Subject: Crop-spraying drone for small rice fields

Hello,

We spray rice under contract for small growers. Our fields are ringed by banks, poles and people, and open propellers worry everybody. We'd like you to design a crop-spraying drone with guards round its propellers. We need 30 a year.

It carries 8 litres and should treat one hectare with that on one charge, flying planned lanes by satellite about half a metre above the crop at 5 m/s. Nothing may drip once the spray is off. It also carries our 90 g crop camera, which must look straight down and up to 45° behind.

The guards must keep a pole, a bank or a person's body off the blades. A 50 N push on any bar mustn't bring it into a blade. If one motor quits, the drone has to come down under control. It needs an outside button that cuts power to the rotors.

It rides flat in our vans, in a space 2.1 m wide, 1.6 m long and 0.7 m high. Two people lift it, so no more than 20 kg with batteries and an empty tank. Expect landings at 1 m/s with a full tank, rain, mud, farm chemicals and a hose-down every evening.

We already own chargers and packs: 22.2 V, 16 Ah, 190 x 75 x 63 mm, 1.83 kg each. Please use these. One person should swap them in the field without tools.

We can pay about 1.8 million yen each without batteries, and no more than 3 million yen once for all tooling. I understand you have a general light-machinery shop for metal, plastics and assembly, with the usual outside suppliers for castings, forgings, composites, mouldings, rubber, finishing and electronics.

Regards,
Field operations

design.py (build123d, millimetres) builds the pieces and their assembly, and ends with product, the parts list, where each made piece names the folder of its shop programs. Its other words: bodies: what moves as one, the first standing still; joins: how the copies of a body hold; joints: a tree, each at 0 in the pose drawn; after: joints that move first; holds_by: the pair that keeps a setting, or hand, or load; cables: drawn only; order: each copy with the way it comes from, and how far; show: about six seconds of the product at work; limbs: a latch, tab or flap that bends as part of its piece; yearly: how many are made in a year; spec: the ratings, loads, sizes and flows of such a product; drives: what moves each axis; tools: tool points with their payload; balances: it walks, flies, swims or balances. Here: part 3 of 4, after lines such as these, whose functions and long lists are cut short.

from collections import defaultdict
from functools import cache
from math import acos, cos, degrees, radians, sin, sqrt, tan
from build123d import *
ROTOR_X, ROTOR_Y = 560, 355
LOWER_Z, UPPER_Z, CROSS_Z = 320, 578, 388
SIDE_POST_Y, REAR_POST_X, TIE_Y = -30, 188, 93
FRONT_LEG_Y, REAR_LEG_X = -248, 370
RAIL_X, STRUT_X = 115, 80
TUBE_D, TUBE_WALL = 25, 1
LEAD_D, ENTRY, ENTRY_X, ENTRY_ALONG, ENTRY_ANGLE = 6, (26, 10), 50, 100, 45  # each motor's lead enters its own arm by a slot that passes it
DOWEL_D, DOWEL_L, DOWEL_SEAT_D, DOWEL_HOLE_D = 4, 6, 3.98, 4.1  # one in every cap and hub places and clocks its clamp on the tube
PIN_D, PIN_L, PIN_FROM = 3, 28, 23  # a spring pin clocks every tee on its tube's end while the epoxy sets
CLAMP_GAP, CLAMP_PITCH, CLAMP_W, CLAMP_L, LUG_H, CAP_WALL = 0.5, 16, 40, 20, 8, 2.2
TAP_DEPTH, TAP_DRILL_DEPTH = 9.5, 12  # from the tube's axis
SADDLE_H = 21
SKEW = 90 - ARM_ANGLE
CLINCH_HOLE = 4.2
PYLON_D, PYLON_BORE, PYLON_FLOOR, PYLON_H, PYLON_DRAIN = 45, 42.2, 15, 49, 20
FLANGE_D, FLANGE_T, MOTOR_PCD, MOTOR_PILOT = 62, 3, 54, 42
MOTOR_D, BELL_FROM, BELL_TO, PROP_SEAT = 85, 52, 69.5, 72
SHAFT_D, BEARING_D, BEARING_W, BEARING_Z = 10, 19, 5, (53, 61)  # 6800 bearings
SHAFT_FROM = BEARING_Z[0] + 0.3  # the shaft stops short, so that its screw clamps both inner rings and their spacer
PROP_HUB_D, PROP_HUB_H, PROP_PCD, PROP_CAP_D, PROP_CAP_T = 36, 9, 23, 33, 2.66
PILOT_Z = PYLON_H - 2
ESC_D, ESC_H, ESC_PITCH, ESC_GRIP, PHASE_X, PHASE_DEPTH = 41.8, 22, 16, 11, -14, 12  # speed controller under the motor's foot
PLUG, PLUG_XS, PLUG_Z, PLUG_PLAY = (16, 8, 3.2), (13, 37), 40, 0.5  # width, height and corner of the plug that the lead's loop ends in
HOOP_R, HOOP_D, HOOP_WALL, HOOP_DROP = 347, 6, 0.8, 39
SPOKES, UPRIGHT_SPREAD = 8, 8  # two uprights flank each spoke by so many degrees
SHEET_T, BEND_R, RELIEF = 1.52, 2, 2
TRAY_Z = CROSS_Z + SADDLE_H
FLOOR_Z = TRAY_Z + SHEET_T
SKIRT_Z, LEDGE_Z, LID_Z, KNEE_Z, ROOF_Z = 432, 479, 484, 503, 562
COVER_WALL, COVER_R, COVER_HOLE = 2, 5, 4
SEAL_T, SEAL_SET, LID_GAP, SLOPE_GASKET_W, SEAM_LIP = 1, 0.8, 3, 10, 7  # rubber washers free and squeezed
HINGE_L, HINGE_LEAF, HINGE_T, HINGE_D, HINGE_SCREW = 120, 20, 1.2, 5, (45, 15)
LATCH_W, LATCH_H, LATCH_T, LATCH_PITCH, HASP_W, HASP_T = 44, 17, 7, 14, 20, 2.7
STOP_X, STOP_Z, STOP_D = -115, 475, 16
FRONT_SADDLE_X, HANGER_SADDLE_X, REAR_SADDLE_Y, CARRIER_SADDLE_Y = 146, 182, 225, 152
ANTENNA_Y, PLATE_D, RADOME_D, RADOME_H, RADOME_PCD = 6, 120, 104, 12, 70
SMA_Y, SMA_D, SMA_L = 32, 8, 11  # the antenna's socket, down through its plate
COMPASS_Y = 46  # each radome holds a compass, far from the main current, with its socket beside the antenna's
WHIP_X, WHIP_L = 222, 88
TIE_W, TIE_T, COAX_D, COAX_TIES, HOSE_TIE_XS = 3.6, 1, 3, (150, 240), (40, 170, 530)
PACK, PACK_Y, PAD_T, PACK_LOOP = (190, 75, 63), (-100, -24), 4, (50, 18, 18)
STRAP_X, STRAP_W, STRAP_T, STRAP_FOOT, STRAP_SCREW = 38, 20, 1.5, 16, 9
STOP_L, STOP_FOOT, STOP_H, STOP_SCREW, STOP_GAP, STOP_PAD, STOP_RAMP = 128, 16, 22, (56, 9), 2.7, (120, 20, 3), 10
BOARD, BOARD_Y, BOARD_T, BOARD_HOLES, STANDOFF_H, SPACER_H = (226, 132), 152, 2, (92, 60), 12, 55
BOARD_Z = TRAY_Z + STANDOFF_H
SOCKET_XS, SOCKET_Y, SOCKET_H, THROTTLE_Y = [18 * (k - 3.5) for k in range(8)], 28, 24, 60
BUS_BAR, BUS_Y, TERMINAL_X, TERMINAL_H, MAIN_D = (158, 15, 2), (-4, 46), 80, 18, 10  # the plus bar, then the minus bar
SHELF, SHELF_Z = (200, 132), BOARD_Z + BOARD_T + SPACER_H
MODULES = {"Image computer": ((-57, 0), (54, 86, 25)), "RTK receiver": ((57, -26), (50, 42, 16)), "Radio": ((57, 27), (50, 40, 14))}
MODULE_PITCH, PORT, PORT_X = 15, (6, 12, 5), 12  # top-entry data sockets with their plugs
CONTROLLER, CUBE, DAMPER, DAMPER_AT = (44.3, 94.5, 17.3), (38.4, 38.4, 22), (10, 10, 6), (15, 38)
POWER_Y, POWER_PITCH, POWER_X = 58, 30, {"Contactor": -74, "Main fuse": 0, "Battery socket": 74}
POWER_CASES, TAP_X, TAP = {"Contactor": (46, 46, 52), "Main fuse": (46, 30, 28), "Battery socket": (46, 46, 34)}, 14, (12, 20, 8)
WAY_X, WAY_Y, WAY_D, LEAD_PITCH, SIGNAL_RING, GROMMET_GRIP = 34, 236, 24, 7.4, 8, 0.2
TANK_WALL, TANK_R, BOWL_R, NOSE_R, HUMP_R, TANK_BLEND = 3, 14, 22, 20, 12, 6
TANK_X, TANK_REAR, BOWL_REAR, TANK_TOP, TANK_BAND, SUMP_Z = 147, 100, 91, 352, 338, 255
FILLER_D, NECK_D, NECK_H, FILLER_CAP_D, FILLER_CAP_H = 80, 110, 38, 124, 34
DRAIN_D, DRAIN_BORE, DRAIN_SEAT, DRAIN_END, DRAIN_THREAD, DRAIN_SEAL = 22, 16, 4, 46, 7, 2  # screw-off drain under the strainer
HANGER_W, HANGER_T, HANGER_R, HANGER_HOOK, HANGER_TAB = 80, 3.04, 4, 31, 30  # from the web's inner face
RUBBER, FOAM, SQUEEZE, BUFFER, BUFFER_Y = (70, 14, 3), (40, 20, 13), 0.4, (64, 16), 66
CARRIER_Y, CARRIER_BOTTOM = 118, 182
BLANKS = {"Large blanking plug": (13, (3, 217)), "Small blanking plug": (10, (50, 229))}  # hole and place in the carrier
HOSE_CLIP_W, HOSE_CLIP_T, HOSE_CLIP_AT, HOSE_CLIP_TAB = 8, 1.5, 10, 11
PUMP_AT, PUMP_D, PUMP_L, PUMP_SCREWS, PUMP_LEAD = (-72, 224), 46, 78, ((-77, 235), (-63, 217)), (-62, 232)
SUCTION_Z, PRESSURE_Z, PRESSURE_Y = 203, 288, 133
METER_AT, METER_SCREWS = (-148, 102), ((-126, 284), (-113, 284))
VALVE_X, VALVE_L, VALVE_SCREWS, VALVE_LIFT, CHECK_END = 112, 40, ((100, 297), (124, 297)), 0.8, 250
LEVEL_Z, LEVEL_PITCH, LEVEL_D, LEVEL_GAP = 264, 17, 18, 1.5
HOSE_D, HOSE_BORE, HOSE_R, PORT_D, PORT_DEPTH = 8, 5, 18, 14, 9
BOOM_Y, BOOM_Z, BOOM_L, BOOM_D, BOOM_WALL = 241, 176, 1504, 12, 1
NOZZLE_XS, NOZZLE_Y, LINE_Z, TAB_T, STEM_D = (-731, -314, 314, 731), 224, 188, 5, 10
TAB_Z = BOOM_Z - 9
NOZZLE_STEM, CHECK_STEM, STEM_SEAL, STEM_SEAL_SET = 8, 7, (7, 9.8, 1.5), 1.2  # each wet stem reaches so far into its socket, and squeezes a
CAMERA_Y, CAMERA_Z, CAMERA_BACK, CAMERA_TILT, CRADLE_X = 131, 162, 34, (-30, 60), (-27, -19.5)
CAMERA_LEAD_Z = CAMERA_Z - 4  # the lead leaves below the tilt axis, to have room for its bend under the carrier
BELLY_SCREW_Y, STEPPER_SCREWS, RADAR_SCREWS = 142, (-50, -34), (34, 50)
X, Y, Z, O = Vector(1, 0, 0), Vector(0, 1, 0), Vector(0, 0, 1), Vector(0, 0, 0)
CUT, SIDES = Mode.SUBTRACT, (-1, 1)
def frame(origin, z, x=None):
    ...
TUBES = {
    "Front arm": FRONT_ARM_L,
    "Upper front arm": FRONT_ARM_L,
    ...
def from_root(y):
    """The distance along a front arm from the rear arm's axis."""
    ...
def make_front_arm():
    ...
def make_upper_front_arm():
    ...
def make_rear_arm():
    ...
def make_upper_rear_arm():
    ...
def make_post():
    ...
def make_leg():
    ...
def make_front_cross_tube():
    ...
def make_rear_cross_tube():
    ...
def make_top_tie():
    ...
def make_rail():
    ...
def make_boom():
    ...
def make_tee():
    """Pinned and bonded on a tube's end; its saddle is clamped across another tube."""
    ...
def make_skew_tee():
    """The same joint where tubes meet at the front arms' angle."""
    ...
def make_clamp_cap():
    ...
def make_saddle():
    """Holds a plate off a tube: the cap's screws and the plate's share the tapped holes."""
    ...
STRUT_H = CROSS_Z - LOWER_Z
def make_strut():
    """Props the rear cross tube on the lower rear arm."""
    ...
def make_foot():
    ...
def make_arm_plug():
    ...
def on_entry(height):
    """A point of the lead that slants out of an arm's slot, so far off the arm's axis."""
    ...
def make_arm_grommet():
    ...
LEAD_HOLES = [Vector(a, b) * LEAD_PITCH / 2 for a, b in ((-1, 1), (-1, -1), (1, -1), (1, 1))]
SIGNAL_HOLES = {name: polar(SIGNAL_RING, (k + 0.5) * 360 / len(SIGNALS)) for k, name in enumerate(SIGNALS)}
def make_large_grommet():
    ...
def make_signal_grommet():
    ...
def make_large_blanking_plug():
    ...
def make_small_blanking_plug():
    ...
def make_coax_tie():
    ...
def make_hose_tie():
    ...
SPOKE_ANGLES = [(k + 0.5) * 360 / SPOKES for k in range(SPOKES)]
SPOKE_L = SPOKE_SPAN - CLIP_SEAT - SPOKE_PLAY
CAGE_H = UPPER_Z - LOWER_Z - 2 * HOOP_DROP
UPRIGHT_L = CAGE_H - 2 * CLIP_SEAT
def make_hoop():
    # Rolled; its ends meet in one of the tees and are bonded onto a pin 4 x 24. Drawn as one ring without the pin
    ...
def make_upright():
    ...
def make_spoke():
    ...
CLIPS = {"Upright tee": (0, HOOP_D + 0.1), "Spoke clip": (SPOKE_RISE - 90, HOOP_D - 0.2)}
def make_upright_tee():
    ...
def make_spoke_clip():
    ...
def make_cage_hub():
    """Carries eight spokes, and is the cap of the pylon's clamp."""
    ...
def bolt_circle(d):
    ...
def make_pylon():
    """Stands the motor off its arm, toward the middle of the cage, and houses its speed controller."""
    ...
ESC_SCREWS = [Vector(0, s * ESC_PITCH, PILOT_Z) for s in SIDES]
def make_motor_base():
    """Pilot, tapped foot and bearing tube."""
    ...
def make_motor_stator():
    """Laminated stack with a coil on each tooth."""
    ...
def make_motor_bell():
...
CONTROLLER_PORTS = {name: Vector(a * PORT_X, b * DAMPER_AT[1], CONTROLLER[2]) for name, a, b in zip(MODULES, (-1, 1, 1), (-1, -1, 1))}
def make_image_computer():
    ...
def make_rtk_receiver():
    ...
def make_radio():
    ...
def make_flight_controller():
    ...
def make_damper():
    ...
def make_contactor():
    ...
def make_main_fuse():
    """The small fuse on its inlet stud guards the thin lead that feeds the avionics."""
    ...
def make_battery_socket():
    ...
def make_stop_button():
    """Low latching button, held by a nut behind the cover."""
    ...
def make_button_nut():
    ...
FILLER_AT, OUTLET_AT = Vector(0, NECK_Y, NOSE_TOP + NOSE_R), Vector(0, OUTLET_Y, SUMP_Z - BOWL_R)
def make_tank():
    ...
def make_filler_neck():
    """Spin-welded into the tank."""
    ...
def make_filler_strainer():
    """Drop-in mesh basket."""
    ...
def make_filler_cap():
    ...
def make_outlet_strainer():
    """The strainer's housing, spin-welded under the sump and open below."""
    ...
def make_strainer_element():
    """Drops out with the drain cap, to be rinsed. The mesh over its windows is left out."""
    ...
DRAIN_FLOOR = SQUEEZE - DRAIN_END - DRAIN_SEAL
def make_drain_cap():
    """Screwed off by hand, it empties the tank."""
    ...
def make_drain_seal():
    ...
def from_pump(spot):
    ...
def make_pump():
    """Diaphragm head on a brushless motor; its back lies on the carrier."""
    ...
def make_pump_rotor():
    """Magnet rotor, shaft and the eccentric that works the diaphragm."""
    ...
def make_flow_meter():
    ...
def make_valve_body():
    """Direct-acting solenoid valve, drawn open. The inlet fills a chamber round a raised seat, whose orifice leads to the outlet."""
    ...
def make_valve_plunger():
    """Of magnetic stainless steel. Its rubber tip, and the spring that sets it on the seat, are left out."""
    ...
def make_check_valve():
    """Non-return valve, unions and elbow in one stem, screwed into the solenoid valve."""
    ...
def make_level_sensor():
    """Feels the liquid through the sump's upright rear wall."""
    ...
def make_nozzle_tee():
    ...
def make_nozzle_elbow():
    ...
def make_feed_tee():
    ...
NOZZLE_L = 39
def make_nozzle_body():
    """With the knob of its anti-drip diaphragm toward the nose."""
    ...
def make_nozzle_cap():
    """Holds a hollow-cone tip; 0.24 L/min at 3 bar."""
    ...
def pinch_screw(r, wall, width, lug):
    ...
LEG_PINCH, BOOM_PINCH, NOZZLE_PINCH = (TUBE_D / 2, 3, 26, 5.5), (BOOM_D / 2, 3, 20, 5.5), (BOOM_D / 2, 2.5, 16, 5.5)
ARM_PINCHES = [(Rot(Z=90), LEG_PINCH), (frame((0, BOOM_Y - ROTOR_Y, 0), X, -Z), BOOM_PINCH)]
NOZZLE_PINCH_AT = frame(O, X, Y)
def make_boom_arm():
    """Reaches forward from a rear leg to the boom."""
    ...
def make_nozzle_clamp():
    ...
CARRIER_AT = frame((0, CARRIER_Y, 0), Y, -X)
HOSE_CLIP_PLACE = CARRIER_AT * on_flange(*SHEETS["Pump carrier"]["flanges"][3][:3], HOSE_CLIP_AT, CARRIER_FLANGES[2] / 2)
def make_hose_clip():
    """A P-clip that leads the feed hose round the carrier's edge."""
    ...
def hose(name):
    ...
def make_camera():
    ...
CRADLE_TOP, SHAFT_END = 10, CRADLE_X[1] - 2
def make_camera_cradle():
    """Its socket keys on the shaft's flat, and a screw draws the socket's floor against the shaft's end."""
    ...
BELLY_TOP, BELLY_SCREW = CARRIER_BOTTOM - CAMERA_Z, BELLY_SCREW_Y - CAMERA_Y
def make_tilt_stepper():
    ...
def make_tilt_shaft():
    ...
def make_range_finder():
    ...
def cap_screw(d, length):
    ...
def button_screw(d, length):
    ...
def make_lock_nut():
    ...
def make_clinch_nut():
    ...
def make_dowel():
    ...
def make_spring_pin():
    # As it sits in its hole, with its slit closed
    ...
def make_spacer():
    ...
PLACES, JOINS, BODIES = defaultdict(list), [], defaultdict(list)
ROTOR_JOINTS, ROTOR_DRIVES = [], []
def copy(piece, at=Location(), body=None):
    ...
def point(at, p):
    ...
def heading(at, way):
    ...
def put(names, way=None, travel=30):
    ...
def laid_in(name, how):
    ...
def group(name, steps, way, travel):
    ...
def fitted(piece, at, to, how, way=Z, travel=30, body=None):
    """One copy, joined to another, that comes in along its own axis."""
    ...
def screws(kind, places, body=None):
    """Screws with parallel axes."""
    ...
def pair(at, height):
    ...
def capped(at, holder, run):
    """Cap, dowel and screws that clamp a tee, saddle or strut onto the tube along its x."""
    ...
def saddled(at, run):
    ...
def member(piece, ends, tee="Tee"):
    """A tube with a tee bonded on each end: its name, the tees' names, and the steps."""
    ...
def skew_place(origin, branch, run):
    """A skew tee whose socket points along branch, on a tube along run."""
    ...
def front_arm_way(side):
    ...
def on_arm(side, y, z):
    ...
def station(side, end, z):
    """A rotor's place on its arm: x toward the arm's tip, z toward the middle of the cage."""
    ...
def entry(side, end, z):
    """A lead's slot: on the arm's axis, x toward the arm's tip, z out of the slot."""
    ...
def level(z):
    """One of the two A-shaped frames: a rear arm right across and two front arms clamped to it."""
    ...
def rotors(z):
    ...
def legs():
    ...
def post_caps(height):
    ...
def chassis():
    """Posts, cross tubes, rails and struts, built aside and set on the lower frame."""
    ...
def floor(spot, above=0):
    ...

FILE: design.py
def bay():
    """The tray and all that stands on it."""
    tray = copy("Tray", Pos(Z=TRAY_Z))
    steps = [put(tray), *[fitted("Clinch nut", at * Pos(Z=-COVER_WALL - SHEET_T) * Rot(X=180), tray, "press", travel=8) for at in COVER_SCREWS]]
    steps += [fitted("Clinch nut", floor(p, -SHEET_T) * Rot(X=180), tray, "press", travel=8) for p in FLOOR_NUTS]
    steps += [fitted("Standoff", Pos(x, BOARD_Y + y, TRAY_Z), tray, "press", -Z, 15) for x, y in BOARD_SPOTS + BOARD_PROPS]
    steps += [fitted(piece, floor(p), tray, "snap", travel=10) for piece, p in WAYS]
    for corner, before in zip(TRAY_PLAN, TRAY_PLAN[-1:] + TRAY_PLAN):
        seal = copy("Corner seal", frame(corner + Z * TRAY_Z, Z, corner - before))
        JOINS.append([seal, tray, "glue"])
        steps.append(laid_in(seal, "poured"))
    steps = [*group("tray", steps, Z, 30), screws("Button screw M4x10", [floor((p.X, p.Y)) for p in SADDLE_SCREWS]), fitted("Battery mat", floor((0, PACKS_Y)), tray, "glue")]
    for side in SIDES:
        at = frame((side * (PACK[0] / 2 + STOP_GAP), PACKS_Y, FLOOR_Z + SHEET_T + BEND_R), X * side, Y * side)
        stop = copy("Battery stop", at)
        steps += [put(stop, Z, 30), screws("Button screw M3x6", [floor(p, SHEET_T) for p in STOP_SCREWS[side]]),
                  fitted("Battery pad", at * Pos(Y=STOP_H) * Rot(Y=180), stop, "glue", travel=10)]
    for name, x in POWER_X.items():
        steps += [put(copy(name, floor((x, POWER_Y))), Z, 50), screws("Button screw M3x8", [floor(p, 3) for p in POWER_SCREWS[name]])]
    board_at, shelf_at = Pos(0, BOARD_Y, BOARD_Z), Pos(0, BOARD_Y, SHELF_Z)
    board, top = copy("Power board", board_at), board_at * Pos(Z=BOARD_T)
    parts = [put(board), *[fitted("Motor plug", top * Pos(x, SOCKET_Y), board, "solder") for x in SOCKET_XS]]
    for side, y in zip(SIDES, BUS_Y):
        parts.append(fitted("Bus bar", top * Pos(side * BUS_X, y), board, "solder"))
        parts.append(fitted("Power terminal", top * Pos(side * TERMINAL_X, y, BUS_BAR[2]), parts[-1]["put"][0], "solder"))
    steps += group("power board", parts, Z, 50)
    steps += [screws("Button screw M3x6", [top * Pos(p) for p in BOARD_PROPS]), screws("Spacer", [top * Pos(p) for p in BOARD_SPOTS])]
    shelf = copy("Avionics shelf", shelf_at)
    units = [put(shelf)]
    for name, (spot, _) in MODULES.items():
        units += [put(copy(name, shelf_at * Pos(*spot, SHEET_T)), Z, 10), screws("Button screw M3x6", [shelf_at * Pos(p) * Rot(X=180) for p in MODULE_SCREWS[name]])]
    dampers = [fitted("Damper", shelf_at * Pos(a * DAMPER_AT[0], b * DAMPER_AT[1], SHEET_T), shelf, "glue") for a in SIDES for b in SIDES]
    controller = copy("Flight controller", shelf_at * Pos(Z=SHEET_T + DAMPER[2]))
    JOINS.extend([controller, step["put"][0], "glue"] for step in dampers)
    return [*steps, *group("avionics", [*units, *dampers, put(controller, Z, 10)], Z, 30), screws("Button screw M3x6", [shelf_at * Pos(*p, SHEET_T) for p in BOARD_SPOTS])]


def tank():
    shell, neck_at, outlet_at = copy("Tank"), Pos(FILLER_AT), Pos(OUTLET_AT)
    cap = copy("Drain cap", outlet_at)
    steps = [put(shell), fitted("Filler neck", neck_at, shell, "weld", travel=10), fitted("Outlet strainer", outlet_at, shell, "weld", -Z, 10), put(copy("Filler strainer", neck_at), Z, 75), put(copy("Filler cap", neck_at), Z, 35),
             put(copy("Strainer element", outlet_at), -Z, DRAIN_END), *group("drain cap", [put(cap), put(copy("Drain seal", outlet_at * Pos(Z=DRAIN_FLOOR)), Z, 15)], -Z, 15)]
    steps = [fitted("Tank foam", Pos(0, SIDE_POST_Y, TANK_TOP + TANK_R), "Front cross tube-1", "glue", -Z),
             *[fitted("Tank buffer", frame((s * RAIL_X, BUFFER_Y, CROSS_Z), Z, Y), f"Rail-{k}", "glue", -Z, 10) for k, s in enumerate(SIDES, 1)], *group("tank", steps, -Z, 60)]
    for side in SIDES:
        at = frame((side * HANGER_X, SIDE_POST_Y, HANGER_Z), X * side, Y * side)
        hanger = copy("Tank hanger", at)
        under, beside = frame((0, HANGER_T, TANK_X - RUBBER[1] / 2 - HANGER_X), Y, X), frame(Y * ((TANK_TOP + TANK_BAND) / 2 - HANGER_Z), -Z, X)
        parts = [put(hanger), *[fitted("Tank rubber", at * spot, hanger, "glue", travel=10) for spot in (under, beside)]]
        JOINS.append([parts[1]["put"][0], shell, "rests"])
        steps += [*group(hanger.lower(), parts, X * side, 45), screws("Button screw M4x10", pair(Pos(side * HANGER_SADDLE_X, SIDE_POST_Y, CROSS_Z) * Rot(X=180), SADDLE_H + HANGER_T))]
    return steps


def belly():
    """The carrier behind the sump, with pump, meter, valve, sensors and camera."""
    behind = lambda spots: [frame((x, CARRIER_Y + SHEET_T, z), Y) for x, z in spots]
    before = lambda spots: [frame((x, CARRIER_Y, z), -Y) for x, z in spots]
    on_foot = lambda xs: [Pos(x, BELLY_SCREW_Y, CARRIER_BOTTOM + SHEET_T) for x in xs]
    pump_at, valve_at, eye = Pos(PUMP_AT[0], CARRIER_Y, PUMP_AT[1]), Pos(VALVE_X, PRESSURE_Y, PRESSURE_Z), Pos(0, CAMERA_Y, CAMERA_Z)
    carrier, clip_screw = copy("Pump carrier", CARRIER_AT), HOSE_CLIP_PLACE * Pos(X=-HOSE_CLIP_TAB)
    steps = [put(carrier), fitted("Tank rubber", frame((0, CARRIER_Y, (TANK_TOP + TANK_BAND) / 2), -Y, X), carrier, "glue", travel=10),  # the tank's rear stop
             *[fitted(piece, *behind([spot]), carrier, "snap", travel=10) for piece, (_, spot) in BLANKS.items()], fitted("Clinch nut", clip_screw * Pos(Z=-SHEET_T) * Rot(X=180), carrier, "press", travel=8),
             put(copy("Hose clip", HOSE_CLIP_PLACE), heading(clip_screw, Z), 10), screws("Button screw M3x6", [clip_screw * Pos(Z=HOSE_CLIP_T)]),
             put([copy("Pump", pump_at), copy("Pump rotor", pump_at, "pump")], -Y, 20), screws("Button screw M3x6", behind(PUMP_SCREWS)),
             put(copy("Flow meter", Pos(METER_AT)), -Y, 30), screws("Button screw M3x6", behind(METER_SCREWS)),
             put([copy("Valve body", valve_at), copy("Valve plunger", valve_at, "valve")], Y, 40), screws("Button screw M3x6", before(VALVE_SCREWS)),
             put(copy("Stem seal", valve_at * frame(X * (VALVE_L / 2 - CHECK_STEM - STEM_SEAL_SET), X)), X, 15), put(copy("Check valve", valve_at * Pos(X=VALVE_L / 2)), X, 15),
             put(copy("Level sensor", frame((0, CARRIER_Y + SHEET_T, LEVEL_Z), Y, X)), Y, 20), screws("Button screw M3x6", before(LEVEL_SCREWS)),
             put(copy("Range finder", eye), -Z, 20), screws("Button screw M3x6", on_foot(RADAR_SCREWS))]
    head = [put([copy("Tilt stepper", eye), copy("Tilt shaft", eye, "camera")]), put(copy("Camera cradle", eye, "camera"), X, 15), screws("Button screw M3x6", [eye * frame(X * CRADLE_X[1], X)], "camera"),
            put(copy("Camera", eye, "camera"), -Z, 20), screws("Button screw M3x8", [eye * Pos(s * 10, 0, CRADLE_TOP) for s in SIDES], "camera")]
    steps += [*group("camera head", head, -Z, 20), screws("Button screw M3x6", on_foot(STEPPER_SCREWS))]
    steps = [{"group": "belly", "steps": steps}, {"put": ["@belly"], "path": [[0, 0, -3], [0, 95, 0], [0, 0, -60]]}]
    return [*steps, screws("Button screw M4x10", [Pos(a * RAIL_X + b * CLAMP_PITCH, CARRIER_SADDLE_Y, CROSS_Z - SADDLE_H - SHEET_T) * Rot(X=180) for a in SIDES for b in SIDES])]


def pinched(at, sizes, collar, shaft):
    JOINS.append([collar, shaft, "clamp"])
    head = at * pinch_screw(*sizes)
    return [screws("Cap screw M3x16", [head]), put(copy("Lock nut", head * Pos(Z=-2 * sizes[3]) * Rot(X=180)), heading(head, -Z), 8)]


def ties(piece, places, pole):
    names = [copy(piece, at) for at in places]
    JOINS.extend([name, pole, "tie"] for name in names)
    return [laid_in(name, "tied") for name in names]


def boom():
    pole, steps, on_legs, fittings = copy("Boom", Pos(0, BOOM_Y, BOOM_Z)), [], [], []
    for side in SIDES:
        for x in sorted((REAR_LEG_X, *NOZZLE_XS[2:])):
            slide = BOOM_L / 2 - x + 20
            if x == REAR_LEG_X:
                at = Pos(side * x, ROTOR_Y, BOOM_Z)
                arm = copy("Boom arm", at)
                steps += [put(arm, X * side, slide), *pinched(at * ARM_PINCHES[1][0], BOOM_PINCH, arm, pole)]
                on_legs += pinched(at * ARM_PINCHES[0][0], LEG_PINCH, arm, LEGS[side, "rear"])
                continue
            at, stem = Pos(side * x, BOOM_Y, BOOM_Z), Pos(side * x, NOZZLE_Y, TAB_Z)
            clamp, body = copy("Nozzle clamp", at), copy("Nozzle body", stem)
            fittings.append(copy("Nozzle elbow" if x == NOZZLE_XS[-1] else "Nozzle tee", stem * Pos(Z=TAB_T) * Rot(Z=90 + 90 * side)))
            steps += [put(clamp, X * side, slide), *pinched(at * NOZZLE_PINCH_AT, NOZZLE_PINCH, clamp, pole), put(body, -Z, 20), put(copy("Stem seal", stem * Pos(Z=TAB_T + NOZZLE_STEM)), Z, 15),
                      put(fittings[-1], Z, 15), fitted("Nozzle cap", stem * Pos(Z=-NOZZLE_L), body, "press", -Z, 15)]  # the cap is a quarter-turn bayonet
    feed = copy("Feed tee", Pos(0, NOZZLE_Y, LINE_Z))
    hoses = [("Suction hose", Location(), "Outlet strainer-1", "Pump-1"), ("Delivery hose", Location(), "Pump-1", "Flow meter-1"), ("Cross hose", Location(), "Flow meter-1", "Valve body-1")]
    for side, inner, outer in zip(SIDES, fittings[::2], fittings[1::2]):
        hoses += [("Outer boom hose", Pos(side * sum(NOZZLE_XS[2:]) / 2, NOZZLE_Y, LINE_Z), inner, outer), ("Inner boom hose", Pos(side * NOZZLE_XS[2] / 2, NOZZLE_Y, LINE_Z), inner, feed)]
    steps = [*group("boom", [put(pole), *steps], -Z, BOOM_Z + 20), *on_legs]
    for k, (piece, at, *ends) in enumerate([*hoses, ("Feed hose", Location(), "Check valve-1", feed)]):
        name = copy(piece, at)
        JOINS.extend([name, end, "press"] for end in ends)  # bent and pushed into collets with O-rings
        steps.append(laid_in(name, "threaded"))
        if ends[1] == feed and put(feed, X, 12) not in steps:
            steps.append(put(feed, X, 12))
    return [*steps, *ties("Hose tie", [Pos(s * x, BOOM_Y, BOOM_Z) for s in SIDES for x in HOSE_TIE_XS], pole)]


def bolted(places, grip, kind, body=None):
    """Screws with lock nuts behind; places lie on the cover's outer face."""
    return [screws(kind, [at * Pos(Z=grip) for at in places], body), put([copy("Lock nut", at * Pos(Z=-COVER_WALL) * Rot(X=180), body) for at in places], heading(places[0], -Z), 10)]


def batteries():
    packs = [put(copy("Battery", floor((0, y), PAD_T)), Z, 80) for y in PACK_Y]
    for side in SIDES:
        strap = copy("Battery strap", floor((side * STRAP_X, PACKS_Y)))
        JOINS.extend([strap, held, "tie"] for held in ("Battery-1", "Battery-2"))
        packs += [laid_in(strap, "tied"), screws("Button screw M3x6", [floor(p, STRAP_T) for p in STRAP_SCREWS[side]])]
    return packs


def covers():
    """They go on last, and come off the finished aircraft: each slides out from under the top tie, then lifts."""
    shell, lid, rear, hinge_at = copy("Front shell"), copy("Lid", body="lid"), copy("Rear cover"), Pos(HINGE_AT)
    latch = [screws("Sealing washer", LATCH_SCREWS, "lid"), put(copy("Hasp", LATCH_AT, "lid"), -Y, 10), put(copy("Latch block", LATCH_AT, "lid"), heading(LATCH_AT, Z), 10), *bolted(LATCH_SCREWS, LATCH_T - 2, "Button screw M3x12", "lid")]
    top = [put(lid), put([copy("Hinge moving leaf", hinge_at, "lid"), copy("Hinge fixed leaf", hinge_at)], Z, 10), *bolted(HINGE_SCREWS[-1], HINGE_T, "Button screw M3x8", "lid")]
    JOINS.append(["Lid gasket-1", shell, "glue"])
    hood = [put(shell), put(copy("Lid gasket", Pos(Z=LEDGE_Z)), Z, 10), fitted("Slope gasket", SLOPE_AT, shell, "glue", travel=10), fitted("Seam seal", Location(), shell, "glue", Y, 15),
            *group("lid", top, facet(O, -Y, 30).z_dir, 30), *bolted(HINGE_SCREWS[1], HINGE_T, "Button screw M3x8"), *latch]
    tail = [put(rear), put(copy("Button seal", STOP_AT), heading(STOP_AT, Z), 10),
            put(copy("Stop button", STOP_AT * Pos(Z=SEAL_SET)), heading(STOP_AT, Z), 35), put(copy("Button nut", STOP_AT * Pos(Z=-COVER_WALL) * Rot(X=180)), heading(STOP_AT, -Z), 30)]
    sealed = [step for at in COVER_SCREWS for step in (screws("Sealing washer", [at]), screws("Button screw M3x8", [at * Pos(Z=SEAL_SET)]))]
    return [{"group": "hood", "steps": hood}, {"put": ["@hood"], "path": [[0, -85, 0], [0, 0, 190]]}, {"group": "rear cover", "steps": tail}, {"put": ["@rear cover"], "path": [[0, 28, 0], [0, 0, 190]]}, *sealed]


def cage(side, end):
    """Two hoops and their uprights; it snaps onto the lower spokes, and the upper spokes snap onto it."""
    at = station(side, end, LOWER_Z) * Pos(Z=HOOP_DROP)
    hoops = [copy("Hoop", at * Pos(Z=z) * Rot(Z=SPOKE_ANGLES[0] + UPRIGHT_SPREAD)) for z in (0, CAGE_H)]
    spots = [at * Rot(Z=a + s * UPRIGHT_SPREAD) * Pos(X=HOOP_R) for a in SPOKE_ANGLES for s in SIDES]
    rods = [copy("Upright", spot * frame(Z * CAGE_H / 2, X, Z)) for spot in spots]
    tees = [[copy("Upright tee", spot * frame(Z * z, way, Y)) for spot in spots] for z, way in ((0, -Z), (CAGE_H, Z))]
    for hoop, row, z in zip(hoops, tees, (LOWER_Z, UPPER_Z)):
        JOINS.extend([tee, upright, "glue"] for tee, upright in zip(row, rods))
        JOINS.extend([clip, hoop, "snap"] for clip in row + SPOKE_CLIPS[side, end, z])  # the tees are snapped on and bonded as well
    return group(f"cage {len(PLACES['Hoop']) // 2}", [put(hoops[0]), put(tees[0], Z, 12), put(rods, Z, 12), put(tees[1], Z, 12), put(hoops[1], Z, 12)], Z, 240)


def top_tie():
    ends = [skew_place(on_arm(s, TIE_Y, UPPER_Z), X * -s, front_arm_way(s)) for s in SIDES]
    _, tees, steps = member("Top tie", ends, "Skew tee")
    return [*group("top tie", steps, -Y, 60), *[step for at, tee, s in zip(ends, tees, SIDES) for step in capped(at * Rot(Y=SKEW), tee, ARMS[s, UPPER_Z])]]


def over_arm(side, along, inboard=0, up=0):
    """A place by an upper front arm, from the rear arm's axis."""
    return frame(on_arm(side, ROTOR_Y, UPPER_Z), Z, front_arm_way(side)) * Pos(along, -side * inboard, up)


def antenna_saddles():
    return [step for side in SIDES for step in saddled(over_arm(side, from_root(ANTENNA_Y)) * Rot(X=180), ARMS[side, UPPER_Z])]


def antennas():
    """Their plates lie over the side posts' caps, and go on after those."""
    steps = []
    for side in SIDES:
        at = over_arm(side, from_root(ANTENNA_Y), up=SADDLE_H) * Rot(Z=90 + 90 * side)  # the socket looks inboard
        steps += [put(copy("Antenna plate", at), Z, 10), screws("Button screw M4x10", pair(at, SHEET_T)), put(copy("GNSS antenna", at * Pos(Z=SHEET_T)), Z, 15),
                  {"put": [copy("Button screw M3x6", at * Pos(p) * Rot(X=180)) for p in RADOME_SCREWS], "path": [[0, 0, -55], [-side * 140, 0, 0], [0, 0, 90]]},
                  *ties("Coax tie", [over_arm(side, along) for along in COAX_TIES], ARMS[side, UPPER_Z])]
    return steps


def whip():
    at = Pos(WHIP_X, ROTOR_Y, LOWER_Z)
    foot = at * Pos(Z=-SADDLE_H) * Rot(X=180)
    return [*saddled(at, ARMS["rear", LOWER_Z]), put(copy("Whip antenna", foot), -Z, 10), screws("Button screw M4x10", pair(foot, SHEET_T))]


ARMS, LEGS, SPOKE_CLIPS, POST_ENDS = {}, {}, {}, []
UPPER_FRAME = [*level(UPPER_Z), *top_tie(), *antenna_saddles(), *rotors(UPPER_Z)]
ORDER = [*level(LOWER_Z), *legs(), *chassis(), *bay(), *tank(), *belly(), *boom(), *batteries()]
ORDER += [*whip(), *rotors(LOWER_Z), *[step for side in SIDES for end in SIDES for step in cage(side, end)], *group("upper frame", UPPER_FRAME, Z, 120), *post_caps(UPPER_Z), *antennas(), *covers()]

def cable(d, *points, finish="black rubber"):
    """A cable on the frame along straight runs, with bends of a little over three diameters."""
    points = [Vector(p) for p in points]
    ways = [(b - a).normalized() for a, b in zip(points, points[1:])]
    through = [(points[0], ways[0])]
    for corner, before, after in zip(points[1:], ways, ways[1:]):
        reach = 3.3 * d * tan(radians(before.get_angle(after)) / 2)
        through += [(corner - before * reach, before), (corner + after * reach, after)]
    through.append((points[-1], ways[-1]))
    through = [spot for spot, last in zip(through, [None, *through]) if last is None or (spot[0] - last[0]).length > 0.5]
    return {"d": d, "finish": finish, "through": [["frame", [round(v, 2) for v in p], [round(v, 4) for v in way]] for p, way in through]}


BOARD_TOP, UNDER_Z, RISER_X, RISER_Y, LEAD_OFF = BOARD_Z + BOARD_T, 380, (10, 45), 312, 36  # leads rise behind the rear cover, and leave it free to lift


def motor_cables():
    """Supply and throttle in one sleeve from the board through each arm, out of its tip and into the controller; three phases from there to the motor."""
    out, plug_top = [], BOARD_TOP + SOCKET_H
    for side in SIDES:
        for x, hole, (end, z) in zip(SOCKET_XS[4:], LEAD_HOLES, ((1, UPPER_Z), (1, LOWER_Z), (-1, LOWER_Z), (-1, UPPER_Z))):
            at, socket, way = station(side, end, z), Vector(side * x, BOARD_Y + SOCKET_Y), Vector(side * (WAY_X + hole.X), WAY_Y + hole.Y)
            outside, inside = (point(entry(side, end, z), on_entry(height)) for height in (LEAD_OFF, 0))
            riser = Vector(outside.X, outside.Y) if end > 0 else Vector(side * RISER_X[1], RISER_Y)
            run = [way + Z * outside.Z] if z == LOWER_Z else [way + Z * UNDER_Z, riser + Z * UNDER_Z, *[riser + Z * outside.Z] * (end < 0)]
            loop = [point(at, p) for p in ((PLUG_XS[1] + 21, 0, 0), (PLUG_XS[1] + 21, 0, PLUG_Z), (PLUG_XS[1], 0, PLUG_Z))]
            out.append(cable(LEAD_D, socket + Z * plug_top, socket + Z * (plug_top + 21), way + Z * (plug_top + 21), *run, outside, inside, *loop))
            out.append(cable(2, *[(socket.X, BOARD_Y + y, height) for y, height in ((THROTTLE_Y, BOARD_TOP), (THROTTLE_Y, plug_top - 2), (SOCKET_Y + 7.8, plug_top - 2))]))
            out.append(cable(5, *[point(at, (PHASE_X, 0, PILOT_Z - depth)) for depth in (PHASE_DEPTH, 0)]))
    return out


def supply_cables():
    pack_top, colours, lug = FLOOR_Z + PAD_T + PACK[2], ("red rubber", "black rubber"), BOARD_TOP + BUS_BAR[2] + TERMINAL_H / 2
    socket, fuse, contactor = (POWER_X[name] for name in ("Battery socket", "Main fuse", "Contactor"))
    length, width, height = POWER_CASES["Battery socket"]
    out = []
    for k in range(4):
        x, y, over = socket + (k - 1.5) * (MAIN_D + 0.5), PACK_Y[k // 2], pack_top + 3.4 * MAIN_D
        out.append(cable(MAIN_D, (x, y, pack_top), (x, y, over), (x, POWER_Y - MAIN_D, over), (x, POWER_Y - MAIN_D, FLOOR_Z + height), finish=colours[k % 2]))
    out += [cable(MAIN_D, (a - length / 2, POWER_Y, FLOOR_Z + 14), (b + length / 2, POWER_Y, FLOOR_Z + 14), finish=colours[0]) for a, b in ((socket, fuse), (fuse, contactor))]
    return out + [cable(MAIN_D, (s * TERMINAL_X, POWER_Y + width / 2, lug), (s * TERMINAL_X, BOARD_Y + y - BUS_BAR[1] / 2, lug), finish=colour) for s, y, colour in zip(SIDES, BUS_Y, colours)]


HEADERS = {"computer": (-48, -60), "signals": (-22, -60), "controller": (24, -60), "battery": (56, -60), "coil": (-105, -48), "stop": (-105, 48), "valve": (105, 42), "tilt": (105, 22), "pump": (105, 2)}  # on the power board


def header(name, rise):
    return [Vector(HEADERS[name]) + Vector(0, BOARD_Y, BOARD_TOP + z) for z in (0, rise)]


def on_shelf(name, offset):
    return Vector(MODULES[name][0]) + Vector(0, BOARD_Y, SHELF_Z + SHEET_T) + Vector(offset)


CONTROLLER_AT = Vector(0, BOARD_Y, SHELF_Z + SHEET_T + DAMPER[2])


def bay_cables():
    """The stop button's lead is long enough for the rear cover to lift off; the data leads loop over, and leave the flight controller free on its dampers."""
    tap, coil, stop = Vector(POWER_X["Main fuse"] + TAP_X, POWER_Y, FLOOR_Z + POWER_CASES["Main fuse"][2] + TAP[2]), header("coil", 20), header("stop", 22)
    low = stop[1].Z
    out = [cable(3, tap, tap + Z * 14, *header("battery", tap.Z + 14 - BOARD_TOP)[::-1], finish="red rubber"),
           cable(3, *coil, (-112, POWER_Y + 8, coil[1].Z), (POWER_X["Contactor"] - POWER_CASES["Contactor"][0] / 2, POWER_Y + 8, coil[1].Z)),
           cable(3, *stop, (-118, 180, low), (-118, POWER_Y, low), (-142, POWER_Y, low), (-142, 150, low + 15), *[point(STOP_AT, Z * (SEAL_SET - back)) for back in (60, 28)])]
    front = CONTROLLER_AT + Vector(0, -CONTROLLER[1] / 2, 8)
    for name, end in (("signals", front - X * PORT_X), ("controller", front + X * PORT_X), ("computer", on_shelf("Image computer", (14, -43, 8)))):
        out.append(cable(3, *header(name, 38), (end.X, 70, BOARD_TOP + 38), (end.X, 70, end.Z), end))
    for name, port in CONTROLLER_PORTS.items():
        a, b = CONTROLLER_AT + port + Z * PORT[2], on_shelf(name, data_port(name)) + Z * PORT[2]
        out.append(cable(3, a, a + Z * 16, (b.X, b.Y, a.Z + 16), b))
    return out


def outside_cables():
    """Through the signal grommet, to the belly and the antennas."""
    def down(name, start, *rest):
        way = Vector(0, WAY_Y) + SIGNAL_HOLES[name]
        return cable(3, *start, way + Z * Vector(start[-1]).Z, way + Z * Vector(rest[0]).Z, *rest)

    def from_board(name, rise):
        start = header(name, rise)
        return [*start, *[(x, WAY_Y + 17, start[1].Z) for x in (start[1].X, WAY_X + 25)]]

    from_controller = lambda x, z=8: [CONTROLLER_AT + Vector(x, CONTROLLER[1] / 2 + y, z) for y in (0, 12)]
    out = [down("valve", from_board("valve", 16), (70, 200, 335), (VALVE_X, 175, 325), (VALVE_X, PRESSURE_Y + 12, 325)),
           down("tilt", from_board("tilt", 22), (-42, 200, 205), (-42, 200, 168), (-42, CAMERA_Y + 17, 168)),
           down("pump", from_board("pump", 28), (PUMP_LEAD[0], 160, PUMP_LEAD[1]), (PUMP_LEAD[0], CARRIER_Y + 5, PUMP_LEAD[1])),
           down("flow", from_controller(-PORT_X), (METER_AT[0], 170, 258), (METER_AT[0], METER_AT[1] + 9, 258)),
           down("level", from_controller(0), (0, CARRIER_Y + SHEET_T + 8, LEVEL_Z)),
           down("radar", from_controller(PORT_X), (42, 200, 215), (42, 200, 174), (42, CAMERA_Y + 27, 174)),
           down("whip", [on_shelf("Radio", (0, y, 8)) for y in (20, 35)], (150, 300, 283), (WHIP_X - 40, ROTOR_Y, 283), (WHIP_X - 6, ROTOR_Y, 283))]
    lead = down("camera", [on_shelf("Image computer", (0, y, 8)) for y in (43, 60)], (-12, 204, 222), (-12, 204, CAMERA_LEAD_Z), (0, 180, CAMERA_LEAD_Z))
    lead["through"].append(["camera", [0, CAMERA_Y + CAMERA_BACK / 2, CAMERA_LEAD_Z], [0, -1, 0]])
    on, tie, antenna, socket = (TUBE_D + COAX_D) / 2, from_root(TIE_Y), from_root(ANTENNA_Y), SADDLE_H + SHEET_T - SMA_L + SMA_D / 2

    def to_radome(name, start, side, beside, inside, socket_y):
        """Two leads run side by side, the compass's on the inside of each bend."""
        riser = [(side * RISER_X[0], RISER_Y - inside, z) for z in (UNDER_Z + inside, UPPER_Z + on + 4)]
        on_tube = [(along, beside * COAX_D / 2, on + up) for along, up in ((60 + inside / 2, 4), (90, 0), (tie - 45, 0), (tie - 22, 10), (tie + 22 - inside / 2, 10))]
        return down(name, start, *riser, *[over_arm(side, *spot).position for spot in (*on_tube, (antenna - 66, socket_y, socket), (antenna - SMA_D / 2, socket_y, socket))])

    for side, hand in zip(SIDES, ("right", "left")):
        out += [to_radome(f"{hand} coax", [on_shelf("RTK receiver", (6 + side * 6, 0, z)) for z in (16, 27)], side, -1, 0, SMA_Y),
                to_radome(f"{hand} compass", from_controller(side * PORT_X / 2, 13), side, 1, COAX_D + 1, COMPASS_Y)]
    return [*out, lead]


def copies(piece, shape):
    return [at * shape for at in PLACES[piece]]


if __name__ == "__main__":
    assembly = Compound(children=[
        *copies("Front arm", make_front_arm()),  # Front arm
        *copies("Upper front arm", make_upper_front_arm()),  # Upper front arm
        *copies("Rear arm", make_rear_arm()),  # Rear arm
        *copies("Upper rear arm", make_upper_rear_arm()),  # Upper rear arm
        *copies("Post", make_post()),  # Post
        *copies("Leg", make_leg()),  # Leg
        *copies("Front cross tube", make_front_cross_tube()),  # Front cross tube
        *copies("Rear cross tube", make_rear_cross_tube()),  # Rear cross tube
        *copies("Top tie", make_top_tie()),  # Top tie
        *copies("Rail", make_rail()),  # Rail
        *copies("Boom", make_boom()),  # Boom
        *copies("Upright", make_upright()),  # Upright
        *copies("Spoke", make_spoke()),  # Spoke
        *copies("Clamp cap", make_clamp_cap()),  # Clamp cap
        *copies("Cage hub", make_cage_hub()),  # Cage hub
        *copies("Propeller plate", make_propeller_plate()),  # Propeller plate
        *copies("Hoop", make_hoop()),  # Hoop
        *copies("Tee", make_tee()),  # Tee
        *copies("Skew tee", make_skew_tee()),  # Skew tee
        *copies("Saddle", make_saddle()),  # Saddle
        *copies("Strut", make_strut()),  # Strut
        *copies("Pylon", make_pylon()),  # Pylon
        *copies("Upright tee", make_upright_tee()),  # Upright tee
        *copies("Spoke clip", make_spoke_clip()),  # Spoke clip
        *copies("Tray", make_tray()),  # Tray
        *copies("Tank hanger", make_tank_hanger()),  # Tank hanger
        *copies("Pump carrier", make_pump_carrier()),  # Pump carrier
        *copies("Battery stop", make_battery_stop()),  # Battery stop
        *copies("Avionics shelf", make_avionics_shelf()),  # Avionics shelf
        *copies("Antenna plate", make_antenna_plate()),  # Antenna plate
        *copies("Front shell", make_front_shell()),  # Front shell
        *copies("Lid", make_lid()),  # Lid
        *copies("Rear cover", make_rear_cover()),  # Rear cover
        *copies("Boom arm", make_boom_arm()),  # Boom arm
        *copies("Nozzle clamp", make_nozzle_clamp()),  # Nozzle clamp
        *copies("Camera cradle", make_camera_cradle()),  # Camera cradle
        *copies("Latch block", make_latch_block()),  # Latch block
        *copies("Hasp", make_hasp()),  # Hasp
        *copies("Tank", make_tank()),  # Tank
        *copies("Lid gasket", make_lid_gasket()),  # Lid gasket
        *copies("Slope gasket", make_slope_gasket()),  # Slope gasket
        *copies("Battery pad", make_battery_pad()),  # Battery pad
        *copies("Tank foam", make_tank_foam()),  # Tank foam
        *copies("Battery mat", make_battery_mat()),  # Battery mat
        *copies("Tank rubber", make_tank_rubber()),  # Tank rubber
        *copies("Tank buffer", make_tank_buffer()),  # Tank buffer
        *copies("Power board", make_power_board()),  # Power board
        *copies("Bus bar", make_bus_bar()),  # Bus bar
        *copies("Motor base", make_motor_base()),  # Motor base
        *copies("Motor stator", make_motor_stator()),  # Motor stator
        *copies("Motor bell", make_motor_bell()),  # Motor bell
        *copies("Bearing inner ring", make_bearing_inner_ring()),  # Bearing inner ring
        *copies("Bearing outer ring", make_bearing_outer_ring()),  # Bearing outer ring
        *copies("Bearing spacer", make_bearing_spacer()),  # Bearing spacer
        *copies("Propeller CCW", make_propeller_ccw()),  # Propeller CCW
        *copies("Propeller CW", make_propeller_cw()),  # Propeller CW
        *copies("Speed controller", make_speed_controller()),  # Speed controller
        *copies("Controller plug", make_controller_plug()),  # Controller plug
        *copies("Battery", make_battery()),  # Battery
        *copies("Battery strap", make_battery_strap()),  # Battery strap
        *copies("Battery socket", make_battery_socket()),  # Battery socket
        *copies("Main fuse", make_main_fuse()),  # Main fuse
        *copies("Contactor", make_contactor()),  # Contactor
        *copies("Stop button", make_stop_button()),  # Stop button
        *copies("Button nut", make_button_nut()),  # Button nut
        *copies("Motor plug", make_motor_plug()),  # Motor plug
        *copies("Power terminal", make_power_terminal()),  # Power terminal
        *copies("Flight controller", make_flight_controller()),  # Flight controller
        *copies("Damper", make_damper()),  # Damper
        *copies("Image computer", make_image_computer()),  # Image computer
        *copies("RTK receiver", make_rtk_receiver()),  # RTK receiver
        *copies("Radio", make_radio()),  # Radio
        *copies("GNSS antenna", make_gnss_antenna()),  # GNSS antenna
        *copies("Whip antenna", make_whip_antenna()),  # Whip antenna
        *copies("Camera", make_camera()),  # Camera
        *copies("Tilt stepper", make_tilt_stepper()),  # Tilt stepper
        *copies("Tilt shaft", make_tilt_shaft()),  # Tilt shaft
        *copies("Range finder", make_range_finder()),  # Range finder
        *copies("Level sensor", make_level_sensor()),  # Level sensor
        *copies("Filler neck", make_filler_neck()),  # Filler neck
        *copies("Filler cap", make_filler_cap()),  # Filler cap
        *copies("Filler strainer", make_filler_strainer()),  # Filler strainer
        *copies("Outlet strainer", make_outlet_strainer()),  # Outlet strainer
        *copies("Strainer element", make_strainer_element()),  # Strainer element
        *copies("Drain cap", make_drain_cap()),  # Drain cap
        *copies("Drain seal", make_drain_seal()),  # Drain seal
        *copies("Pump", make_pump()),  # Pump
        *copies("Pump rotor", make_pump_rotor()),  # Pump rotor
        *copies("Flow meter", make_flow_meter()),  # Flow meter
        *copies("Valve body", make_valve_body()),  # Valve body
        *copies("Valve plunger", make_valve_plunger()),  # Valve plunger
        *copies("Check valve", make_check_valve()),  # Check valve
        *copies("Feed tee", make_feed_tee()),  # Feed tee
        *copies("Nozzle tee", make_nozzle_tee()),  # Nozzle tee
        *copies("Nozzle elbow", make_nozzle_elbow()),  # Nozzle elbow
        *copies("Nozzle body", make_nozzle_body()),  # Nozzle body
        *copies("Nozzle cap", make_nozzle_cap()),  # Nozzle cap
        *copies("Suction hose", hose("Suction hose")),  # Suction hose
        *copies("Delivery hose", hose("Delivery hose")),  # Delivery hose
        *copies("Cross hose", hose("Cross hose")),  # Cross hose
        *copies("Feed hose", hose("Feed hose")),  # Feed hose
        *copies("Inner boom hose", hose("Inner boom hose")),  # Inner boom hose
        *copies("Outer boom hose", hose("Outer boom hose")),  # Outer boom hose
        *copies("Hinge fixed leaf", make_hinge_fixed_leaf()),  # Hinge fixed leaf
        *copies("Hinge moving leaf", make_hinge_moving_leaf()),  # Hinge moving leaf
        *copies("Foot", make_foot()),  # Foot
        *copies("Arm plug", make_arm_plug()),  # Arm plug
        *copies("Arm grommet", make_arm_grommet()),  # Arm grommet
        *copies("Seam seal", make_seam_seal()),  # Seam seal
        *copies("Corner seal", make_corner_seal()),  # Corner seal
        *copies("Coax tie", make_coax_tie()),  # Coax tie
        *copies("Hose tie", make_hose_tie()),  # Hose tie
        *copies("Hose clip", make_hose_clip()),  # Hose clip
        *copies("Large blanking plug", make_large_blanking_plug()),  # Large blanking plug
        *copies("Small blanking plug", make_small_blanking_plug()),  # Small blanking plug
        *copies("Signal grommet", make_signal_grommet()),  # Signal grommet
        *copies("Large grommet", make_large_grommet()),  # Large grommet
        *copies("Spacer", make_spacer()),  # Spacer
        *copies("Cap screw M3x8", cap_screw(3, 8)),  # Cap screw M3x8
        *copies("Cap screw M3x16", cap_screw(3, 16)),  # Cap screw M3x16
        *copies("Cap screw M4x16", cap_screw(4, 16)),  # Cap screw M4x16
        *copies("Button screw M3x6", button_screw(3, 6)),  # Button screw M3x6
        *copies("Button screw M3x8", button_screw(3, 8)),  # Button screw M3x8
        *copies("Button screw M3x12", button_screw(3, 12)),  # Button screw M3x12
        *copies("Button screw M4x10", button_screw(4, 10)),  # Button screw M4x10
        *copies("Button screw M6x8", button_screw(6, 8)),  # Button screw M6x8
        *copies("Lock nut", make_lock_nut()),  # Lock nut
        *copies("Clinch nut", make_clinch_nut()),  # Clinch nut
        *copies("Standoff", ring(3, CLINCH_HOLE, STANDOFF_H)),  # Standoff
        *copies("Washer M6", ring(6.4, 12, 1.6)),  # Washer M6
        *copies("Sealing washer", ring(3, 7, SEAL_T)),  # Sealing washer
        *copies("Button seal", ring(STOP_D, 22, SEAL_T)),  # Button seal
        *copies("Stem seal", ring(*STEM_SEAL)),  # Stem seal
        *copies("Dowel", make_dowel()),  # Dowel
        *copies("Spring pin", make_spring_pin()),  # Spring pin
    ])


def made(folder, material, finish, **more):
    return {"folder": folder, "material": material, "finish": finish, **more}


def bought(name, finish, grams, material=None, threads=(), **more):
    return {"bought": name, "finish": finish, "grams": grams, **({"material": material} if material else {}), **({"threads": list(threads)} if threads else {}), **more}


def thread(d, start, way, length, pitch=None, male=False):
    return {"male": male, "d": d, "pitch": pitch or {3: 0.5, 4: 0.7, 6: 1}[d], "from": list(Vector(start)), "to": list(Vector(start) + way * length)}


def clamp_threads(at=Location(), depth=TAP_DEPTH):
    return [thread(4, point(at, (0, s * CLAMP_PITCH, -CLAMP_GAP)), heading(at, -Z), depth - CLAMP_GAP) for s in SIDES]


def module_threads():
    return [thread(3, (s * MODULE_PITCH, 0, 0), Z, 6) for s in SIDES]


TUBING, BAR, SHEET, BLACK, WHITE, NYLON, HOSE = "aluminium 7075-T6", "aluminium 6061-T6", "aluminium 5052-H32", "#1a1b1d anodised", "white plastic", "black plastic", "white rubber"
MOTOR, PUMP = "brushless outrunner motor 8108, 135 rpm/V, 44 V, 1800 W", "brushless motor 12 V 15 W with built-in two-wire driver and diaphragm pump head, 1.2 L/min at 4 bar, with bypass"
VALVE, STEPPER, HINGE = "direct-acting solenoid valve 12 V 4 W, normally closed, 4 bar", "geared stepper motor with driver, 12 V 1:64, 0.15 N m", "stainless friction hinge 120 mm, 0.6 N m"
LID_OPEN = 100

product = {
    "name": "Caged coaxial crop-spraying drone",
    "yearly": 30,
    "balances": True,
    "pieces": {
        **{name: made(name.lower().replace(" ", "_"), TUBING, BLACK) for name in (*TUBES, "Hoop")},
        **{name: made(name.lower().replace(" ", "_"), BAR, BLACK) for name in ("Boom", "Clamp cap", "Cage hub")},
        "Tee": made("tee", BAR, BLACK, threads=clamp_threads()),
        "Skew tee": made("skew_tee", BAR, BLACK, threads=clamp_threads(Rot(Y=SKEW))),
        "Saddle": made("saddle", BAR, BLACK, threads=clamp_threads(depth=SADDLE_H)),
        "Strut": made("strut", BAR, BLACK, threads=clamp_threads() + clamp_threads(Pos(Z=-STRUT_H) * Rot(X=180))),
        "Pylon": made("pylon", BAR, BLACK, threads=clamp_threads(Rot(X=180))),
        **{name: made(name.lower().replace(" ", "_"), "PA6", NYLON) for name in CLIPS},
        **{name: made(name.lower().replace(" ", "_"), SHEET, finish) for name, finish in (("Tray", "light grey paint"), ("Tank hanger", BLACK), ("Pump carrier", "#8a8d88 anodised"), ("Battery stop", "aluminium"), ("Avionics shelf", "aluminium"), ("Antenna plate", BLACK), ("Propeller plate", BLACK))},
        **{name: made(name.lower().replace(" ", "_"), "ASA", WHITE) for name in COVER_HOLES},
        **{name: made(name.lower().replace(" ", "_"), "PA12", NYLON) for name in ("Boom arm", "Nozzle clamp", "Camera cradle", "Latch block")},
        "Hasp": made("hasp", "PA12", "#d5e6e4 plastic"),
        "Tank": made("tank", "HDPE", "#f1eee2 plastic"),
        **{name: made(name.lower().replace(" ", "_"), "foam", "black foam") for name in ("Lid gasket", "Slope gasket", "Tank foam", "Battery mat", "Battery pad")},
        **{name: made(name.lower().replace(" ", "_"), "rubber EPDM", "black rubber") for name in ("Tank rubber", "Tank buffer")},
        "Power board": made("power_board", "FR4", "green"),
        "Bus bar": made("bus_bar", "copper", "tin"),
        **{name: bought("pultruded carbon tube 5 x 3, cut to length", "#1a1b1d plastic", round(0.0195 * length, 1), "carbon fibre") for name, length in (("Upright", UPRIGHT_L), ("Spoke", SPOKE_L))},
        "Motor base": bought(MOTOR, BLACK, 40, "aluminium", [*[thread(3, p + Z * PYLON_H, Z, 5) for p in bolt_circle(MOTOR_PCD)], *[thread(3, p, Z, 6.5) for p in ESC_SCREWS]]),
        "Motor stator": bought(MOTOR, "copper", 105, "copper"),
        "Motor bell": bought(MOTOR, BLACK, 85, "aluminium", [thread(6, Z * SHAFT_FROM, Z, BEARING_Z[0] + 9 - SHAFT_FROM), *[thread(3, p + Z * PROP_SEAT, -Z, 5) for p in bolt_circle(PROP_PCD)]]),
        "Bearing inner ring": {"bought": "BEARING 6800"},
        "Bearing outer ring": {"bought": "BEARING 6800"},
        "Bearing spacer": bought(MOTOR, "aluminium", 1, "aluminium"),
        "Propeller CCW": bought("carbon propeller 26 x 8.5, anticlockwise", "#1c1e1c plastic", 68, "carbon fibre"),
        "Propeller CW": bought("carbon propeller 26 x 8.5, clockwise", "#1c1e1c plastic", 68, "carbon fibre"),
        "Speed controller": bought("round potted sensorless speed controller 12S, 50 A, with current limit and telemetry", "aluminium", 55, "aluminium"),
        "Controller plug": bought("sealed keyed plug, two poles 60 A and two signal pins", NYLON, 6),
        "Battery": bought("lithium-polymer battery 6S 22.2 V 16 Ah 25 C in a hard ABS case, with carrying loop, protection board and thermistor", "#2d3f66 plastic", 1830, "ABS"),
        "Battery strap": bought("hook-and-loop strap 20 mm, in two halves with eyelets", "black fabric", 12, "fabric"),
        "Battery socket": bought("twin anti-spark battery socket 350 A, wired in series", "yellow plastic", 110),
        "Main fuse": bought("bolt-down fuse 350 A 58 V in its holder, with a 3 A fuse on the inlet stud", NYLON, 80),
        "Contactor": bought("sealed DC contactor 350 A 60 V with auxiliary contact, coil 48 V 4 W", NYLON, 260),
        "Stop button": bought("latching push switch 16 mm, sealed, 3 A", "red plastic", 15, threads=[thread(STOP_D, O, -Z, 12, 1, True)]),
        "Button nut": bought("panel nut M16 x 1", NYLON, 1, threads=[thread(STOP_D, O, Z, 3, 1)]),
        "Motor plug": bought("XT60 connector pair 60 A", "yellow plastic", 7),
        "Power terminal": bought("tinned copper terminal block M8, 350 A", "tin", 30, "copper"),
        "Flight controller": bought("flight controller 5 V 2.5 W with three IMUs, barometer, compass, 5 V logic outputs and current-limited ports", "dark grey plastic", 75),
        "Damper": bought("self-adhesive gel damper 10 x 10 x 6", "blue rubber", 1, "rubber"),
        "Image computer": bought("image computer module 12 V 8 W with storage", "aluminium", 140, threads=module_threads()),
        "RTK receiver": bought("dual-antenna RTK receiver 5 V 1.5 W", "aluminium", 45, threads=module_threads()),
        "Radio": bought("telemetry radio 920 MHz 5 V 1 W", "aluminium", 35, threads=module_threads()),
        "GNSS antenna": bought("GNSS patch antenna with a three-axis compass, 5 V CAN, in a radome", WHITE, 70, threads=[thread(3, p, Z, 5.5) for p in RADOME_SCREWS]),
        "Whip antenna": bought("whip antenna 920 MHz on a foot", NYLON, 10),
        "Camera": bought("near-infrared crop camera 5 V 2 W, sealed", NYLON, 90, threads=[thread(3, (s * 10, 0, 6), -Z, 7) for s in SIDES]),
        "Tilt stepper": bought(STEPPER, "grey plastic", 45, threads=[thread(3, (x, BELLY_SCREW, BELLY_TOP), -Z, 6) for x in STEPPER_SCREWS]),
        "Tilt shaft": bought(STEPPER, "steel", 4, "steel", [thread(3, X * SHAFT_END, -X, 6)]),
        "Range finder": bought("radar range finder 5 V 1 W, sealed", WHITE, 25, threads=[thread(3, (x, BELLY_SCREW, BELLY_TOP), -Z, 6) for x in RADAR_SCREWS]),
        "Level sensor": bought("capacitive level sensor 5 V", NYLON, 12, threads=[thread(3, (s * LEVEL_PITCH, 0, 0), Z, 5) for s in SIDES]),
        "Filler neck": bought("spin-weld filler neck 110 mm", "#f1eee2 plastic", 60, "HDPE", [thread(NECK_D, Z * NECK_H, -Z, 30, 4, True)]),
        "Filler cap": bought("vented tank cap 110 mm with gasket", WHITE, 70, "HDPE", [thread(NECK_D, Z * NECK_H, -Z, 30, 4)]),
        "Filler strainer": bought("filler basket strainer, 40 mesh", "stainless steel", 25, "stainless steel 316"),
        "Outlet strainer": bought("spin-weld tank outlet with strainer housing", "light grey plastic", 20, "HDPE", [thread(DRAIN_D, -Z * DRAIN_END, Z, DRAIN_THREAD + 1, 1.5, True)]),
        "Strainer element": bought("strainer element, 80 mesh", "stainless steel", 3, "PP"),
        "Drain cap": bought("drain cap M22 x 1.5", "light grey plastic", 3, "PP", [thread(DRAIN_D, Z * DRAIN_FLOOR, Z, DRAIN_THREAD + DRAIN_SEAL - SQUEEZE, 1.5)]),
        "Drain seal": bought("rubber sealing disc 21.6 x 2", "black rubber", 1, "rubber FKM"),
        "Pump": bought(PUMP, NYLON, 170, "PP", [thread(3, from_pump(p), -Y, 6) for p in PUMP_SCREWS]),
        "Pump rotor": bought(PUMP, "steel", 50, "steel"),
        "Flow meter": bought("turbine flow meter 5 V, 0.2 to 3 L/min", "#c9cfd2 plastic", 35, "acetal (POM)", [thread(3, (x - METER_AT[0], CARRIER_Y - METER_AT[1], z), -Y, 5) for x, z in METER_SCREWS]),
        "Valve body": bought(VALVE, NYLON, 75, "PP", [thread(STEM_D, X * VALVE_L / 2, -X, 8, 1), *[thread(3, (x - VALVE_X, CARRIER_Y + SHEET_T - PRESSURE_Y, z - PRESSURE_Z), Y, 6) for x, z in VALVE_SCREWS]]),
        "Valve plunger": bought(VALVE, "stainless steel", 12, "stainless steel 430"),
        "Check valve": bought("non-return valve with unions and push-in elbow", "#dfe1dc plastic", 35, "PP", [thread(STEM_D, O, -X, CHECK_STEM, 1, True)]),
        "Feed tee": bought("push-in tee 8 mm", WHITE, 6, "acetal (POM)"),
        "Nozzle tee": bought("push-in tee 8 mm, M10 x 1", "light grey plastic", 8, "acetal (POM)", [thread(STEM_D, O, Z, 9, 1)]),
        "Nozzle elbow": bought("push-in elbow 8 mm, M10 x 1", WHITE, 7, "acetal (POM)", [thread(STEM_D, O, Z, 9, 1)]),
        "Nozzle body": bought("nozzle body with anti-drip diaphragm", NYLON, 28, "acetal (POM)", [thread(STEM_D, Z * (TAB_T + NOZZLE_STEM), -Z, 11, 1, True)]),
        "Nozzle cap": bought("nozzle cap with hollow-cone tip", "#e8622a plastic", 9, "acetal (POM)"),
        **{name: bought("polyurethane hose 8 x 5", HOSE, grams, "TPU", tube=HOSE_D) for name, grams in (("Suction hose", 4), ("Delivery hose", 3), ("Cross hose", 9), ("Feed hose", 21), ("Inner boom hose", 11), ("Outer boom hose", 15))},
        "Hinge fixed leaf": bought(HINGE, "stainless steel", 28, "stainless steel 304"),
        "Hinge moving leaf": bought(HINGE, "stainless steel", 22, "stainless steel 304"),
        "Foot": bought("hollow rubber buffer foot for 25 mm tube", "black rubber", 12, "rubber EPDM"),
        "Arm plug": bought("slit rubber plug for 25 mm tube and 6 mm cable", "black rubber", 6, "rubber EPDM"),
        "Arm grommet": bought("slit oval rubber grommet 26 x 10 for 6 mm cable", "black rubber", 1.2, "rubber EPDM"),
        "Seam seal": bought("rubber T profile 14 x 3.2, cut to length", "black rubber", 14, "rubber EPDM"),
        "Corner seal": bought("bead of polyurethane seam sealer", "light grey rubber", 0.3, "rubber"),
        "Hose clip": bought("P-clip for 8 mm hose", NYLON, 0.6, "PA6"),
        **{name: bought("cable tie 3.6 x 150", NYLON, 0.6, "PA6", flexible=True) for name in ("Coax tie", "Hose tie")},
        **{name: bought(f"blind rubber grommet {hole} mm", "black rubber", hole / 15, "rubber EPDM") for name, (hole, _) in BLANKS.items()},
        "Signal grommet": bought("slit sealing grommet 24 mm for twelve 3 mm cables", "black rubber", 2.5, "rubber EPDM"),
        "Large grommet": bought("slit sealing grommet 24 mm for four 6 mm cables", "black rubber", 2, "rubber EPDM"),
        "Sealing washer": bought("rubber sealing washer 3 x 7 x 1", "white rubber", 0.1, "rubber EPDM"),
        "Button seal": bought("rubber panel seal 16 x 22 x 1", "black rubber", 0.2, "rubber EPDM"),
        "Stem seal": bought("rubber sealing washer 7 x 9.8 x 1.5", "black rubber", 0.1, "rubber FKM"),
        "Spacer": bought("aluminium hex spacer M3 x 55, male-female", "aluminium", 4, "aluminium", [thread(3, O, -Z, 7, male=True), thread(3, Z * SPACER_H, -Z, 8)]),
        **{f"Cap screw {size}": {"bought": f"ISO4762 {size}", "finish": "stainless steel"} for size in ("M3x8", "M3x16", "M4x16")},
        **{f"Button screw {size}": {"bought": f"ISO7380 {size}", "finish": "stainless steel"} for size in ("M3x6", "M3x8", "M3x12", "M4x10", "M6x8")},
        "Lock nut": {"bought": "ISO10511 M3"},
        "Clinch nut": {"bought": "CLINCH M3"},
        "Standoff": {"bought": "STANDOFF M3x12"},
        "Washer M6": {"bought": "ISO7089 M6"},
        "Dowel": {"bought": f"ISO2338 {DOWEL_D}x{DOWEL_L}", "finish": "stainless steel"},
        "Spring pin": bought(f"slotted spring pin ISO 8752 {PIN_D} x {PIN_L}", "stainless steel", 1, "stainless spring steel 301"),
    },
    "bodies": {"frame": [], **BODIES},
    "joins": JOINS,  # every screw without a lock nut is set with threadlocker, which the list leaves out
    "joints": [
        *ROTOR_JOINTS,
        {"name": "camera tilt", "type": "hinge", "on": "frame", "moves": "camera", "at": [0, CAMERA_Y, CAMERA_Z], "axis": [1, 0, 0], "range": list(CAMERA_TILT)},
        {"name": "pump", "type": "hinge", "on": "frame", "moves": "pump", "at": [PUMP_AT[0], CARRIER_Y - 24, PUMP_AT[1]], "axis": [0, 1, 0]},
        {"name": "valve", "type": "slide", "on": "frame", "moves": "valve", "at": [VALVE_X, PRESSURE_Y, PRESSURE_Z], "axis": [0, 0, -1], "range": [0, VALVE_LIFT]},
        {"name": "lid", "type": "hinge", "on": "frame", "moves": "lid", "at": list(HINGE_AT), "axis": [-1, 0, 0], "range": [0, LID_OPEN], "after": {"hasp": 4}, "holds_by": ["Hinge fixed leaf-1", "Hinge moving leaf-1"]},
    ],
    "limbs": [{"name": "hasp", "of": "Hasp-1", "box": [[-HASP_W, -70, -20], [HASP_W, -0.5, 5]], "at": list(point(LATCH_AT, Z * HASP_T / 2)), "axis": [-1, 0, 0], "range": [0, 4]}],

    "drives": [
        *ROTOR_DRIVES,
        {"joint": "camera tilt", "by": ["Tilt stepper-1", "Tilt shaft-1"], "rated": 0.1, "peak": 0.15, "speed": 60},
        {"joint": "pump", "by": ["Pump-1", "Pump rotor-1"], "rated": 0.04, "peak": 0.08, "speed": 18000},
        {"joint": "valve", "by": ["Valve body-1", "Valve plunger-1"], "rated": 10, "peak": 14, "speed": 200},
    ],
    "tools": [{"on": "Tank-1", "at": [0, -49, 324], "payload_kg": 8}],
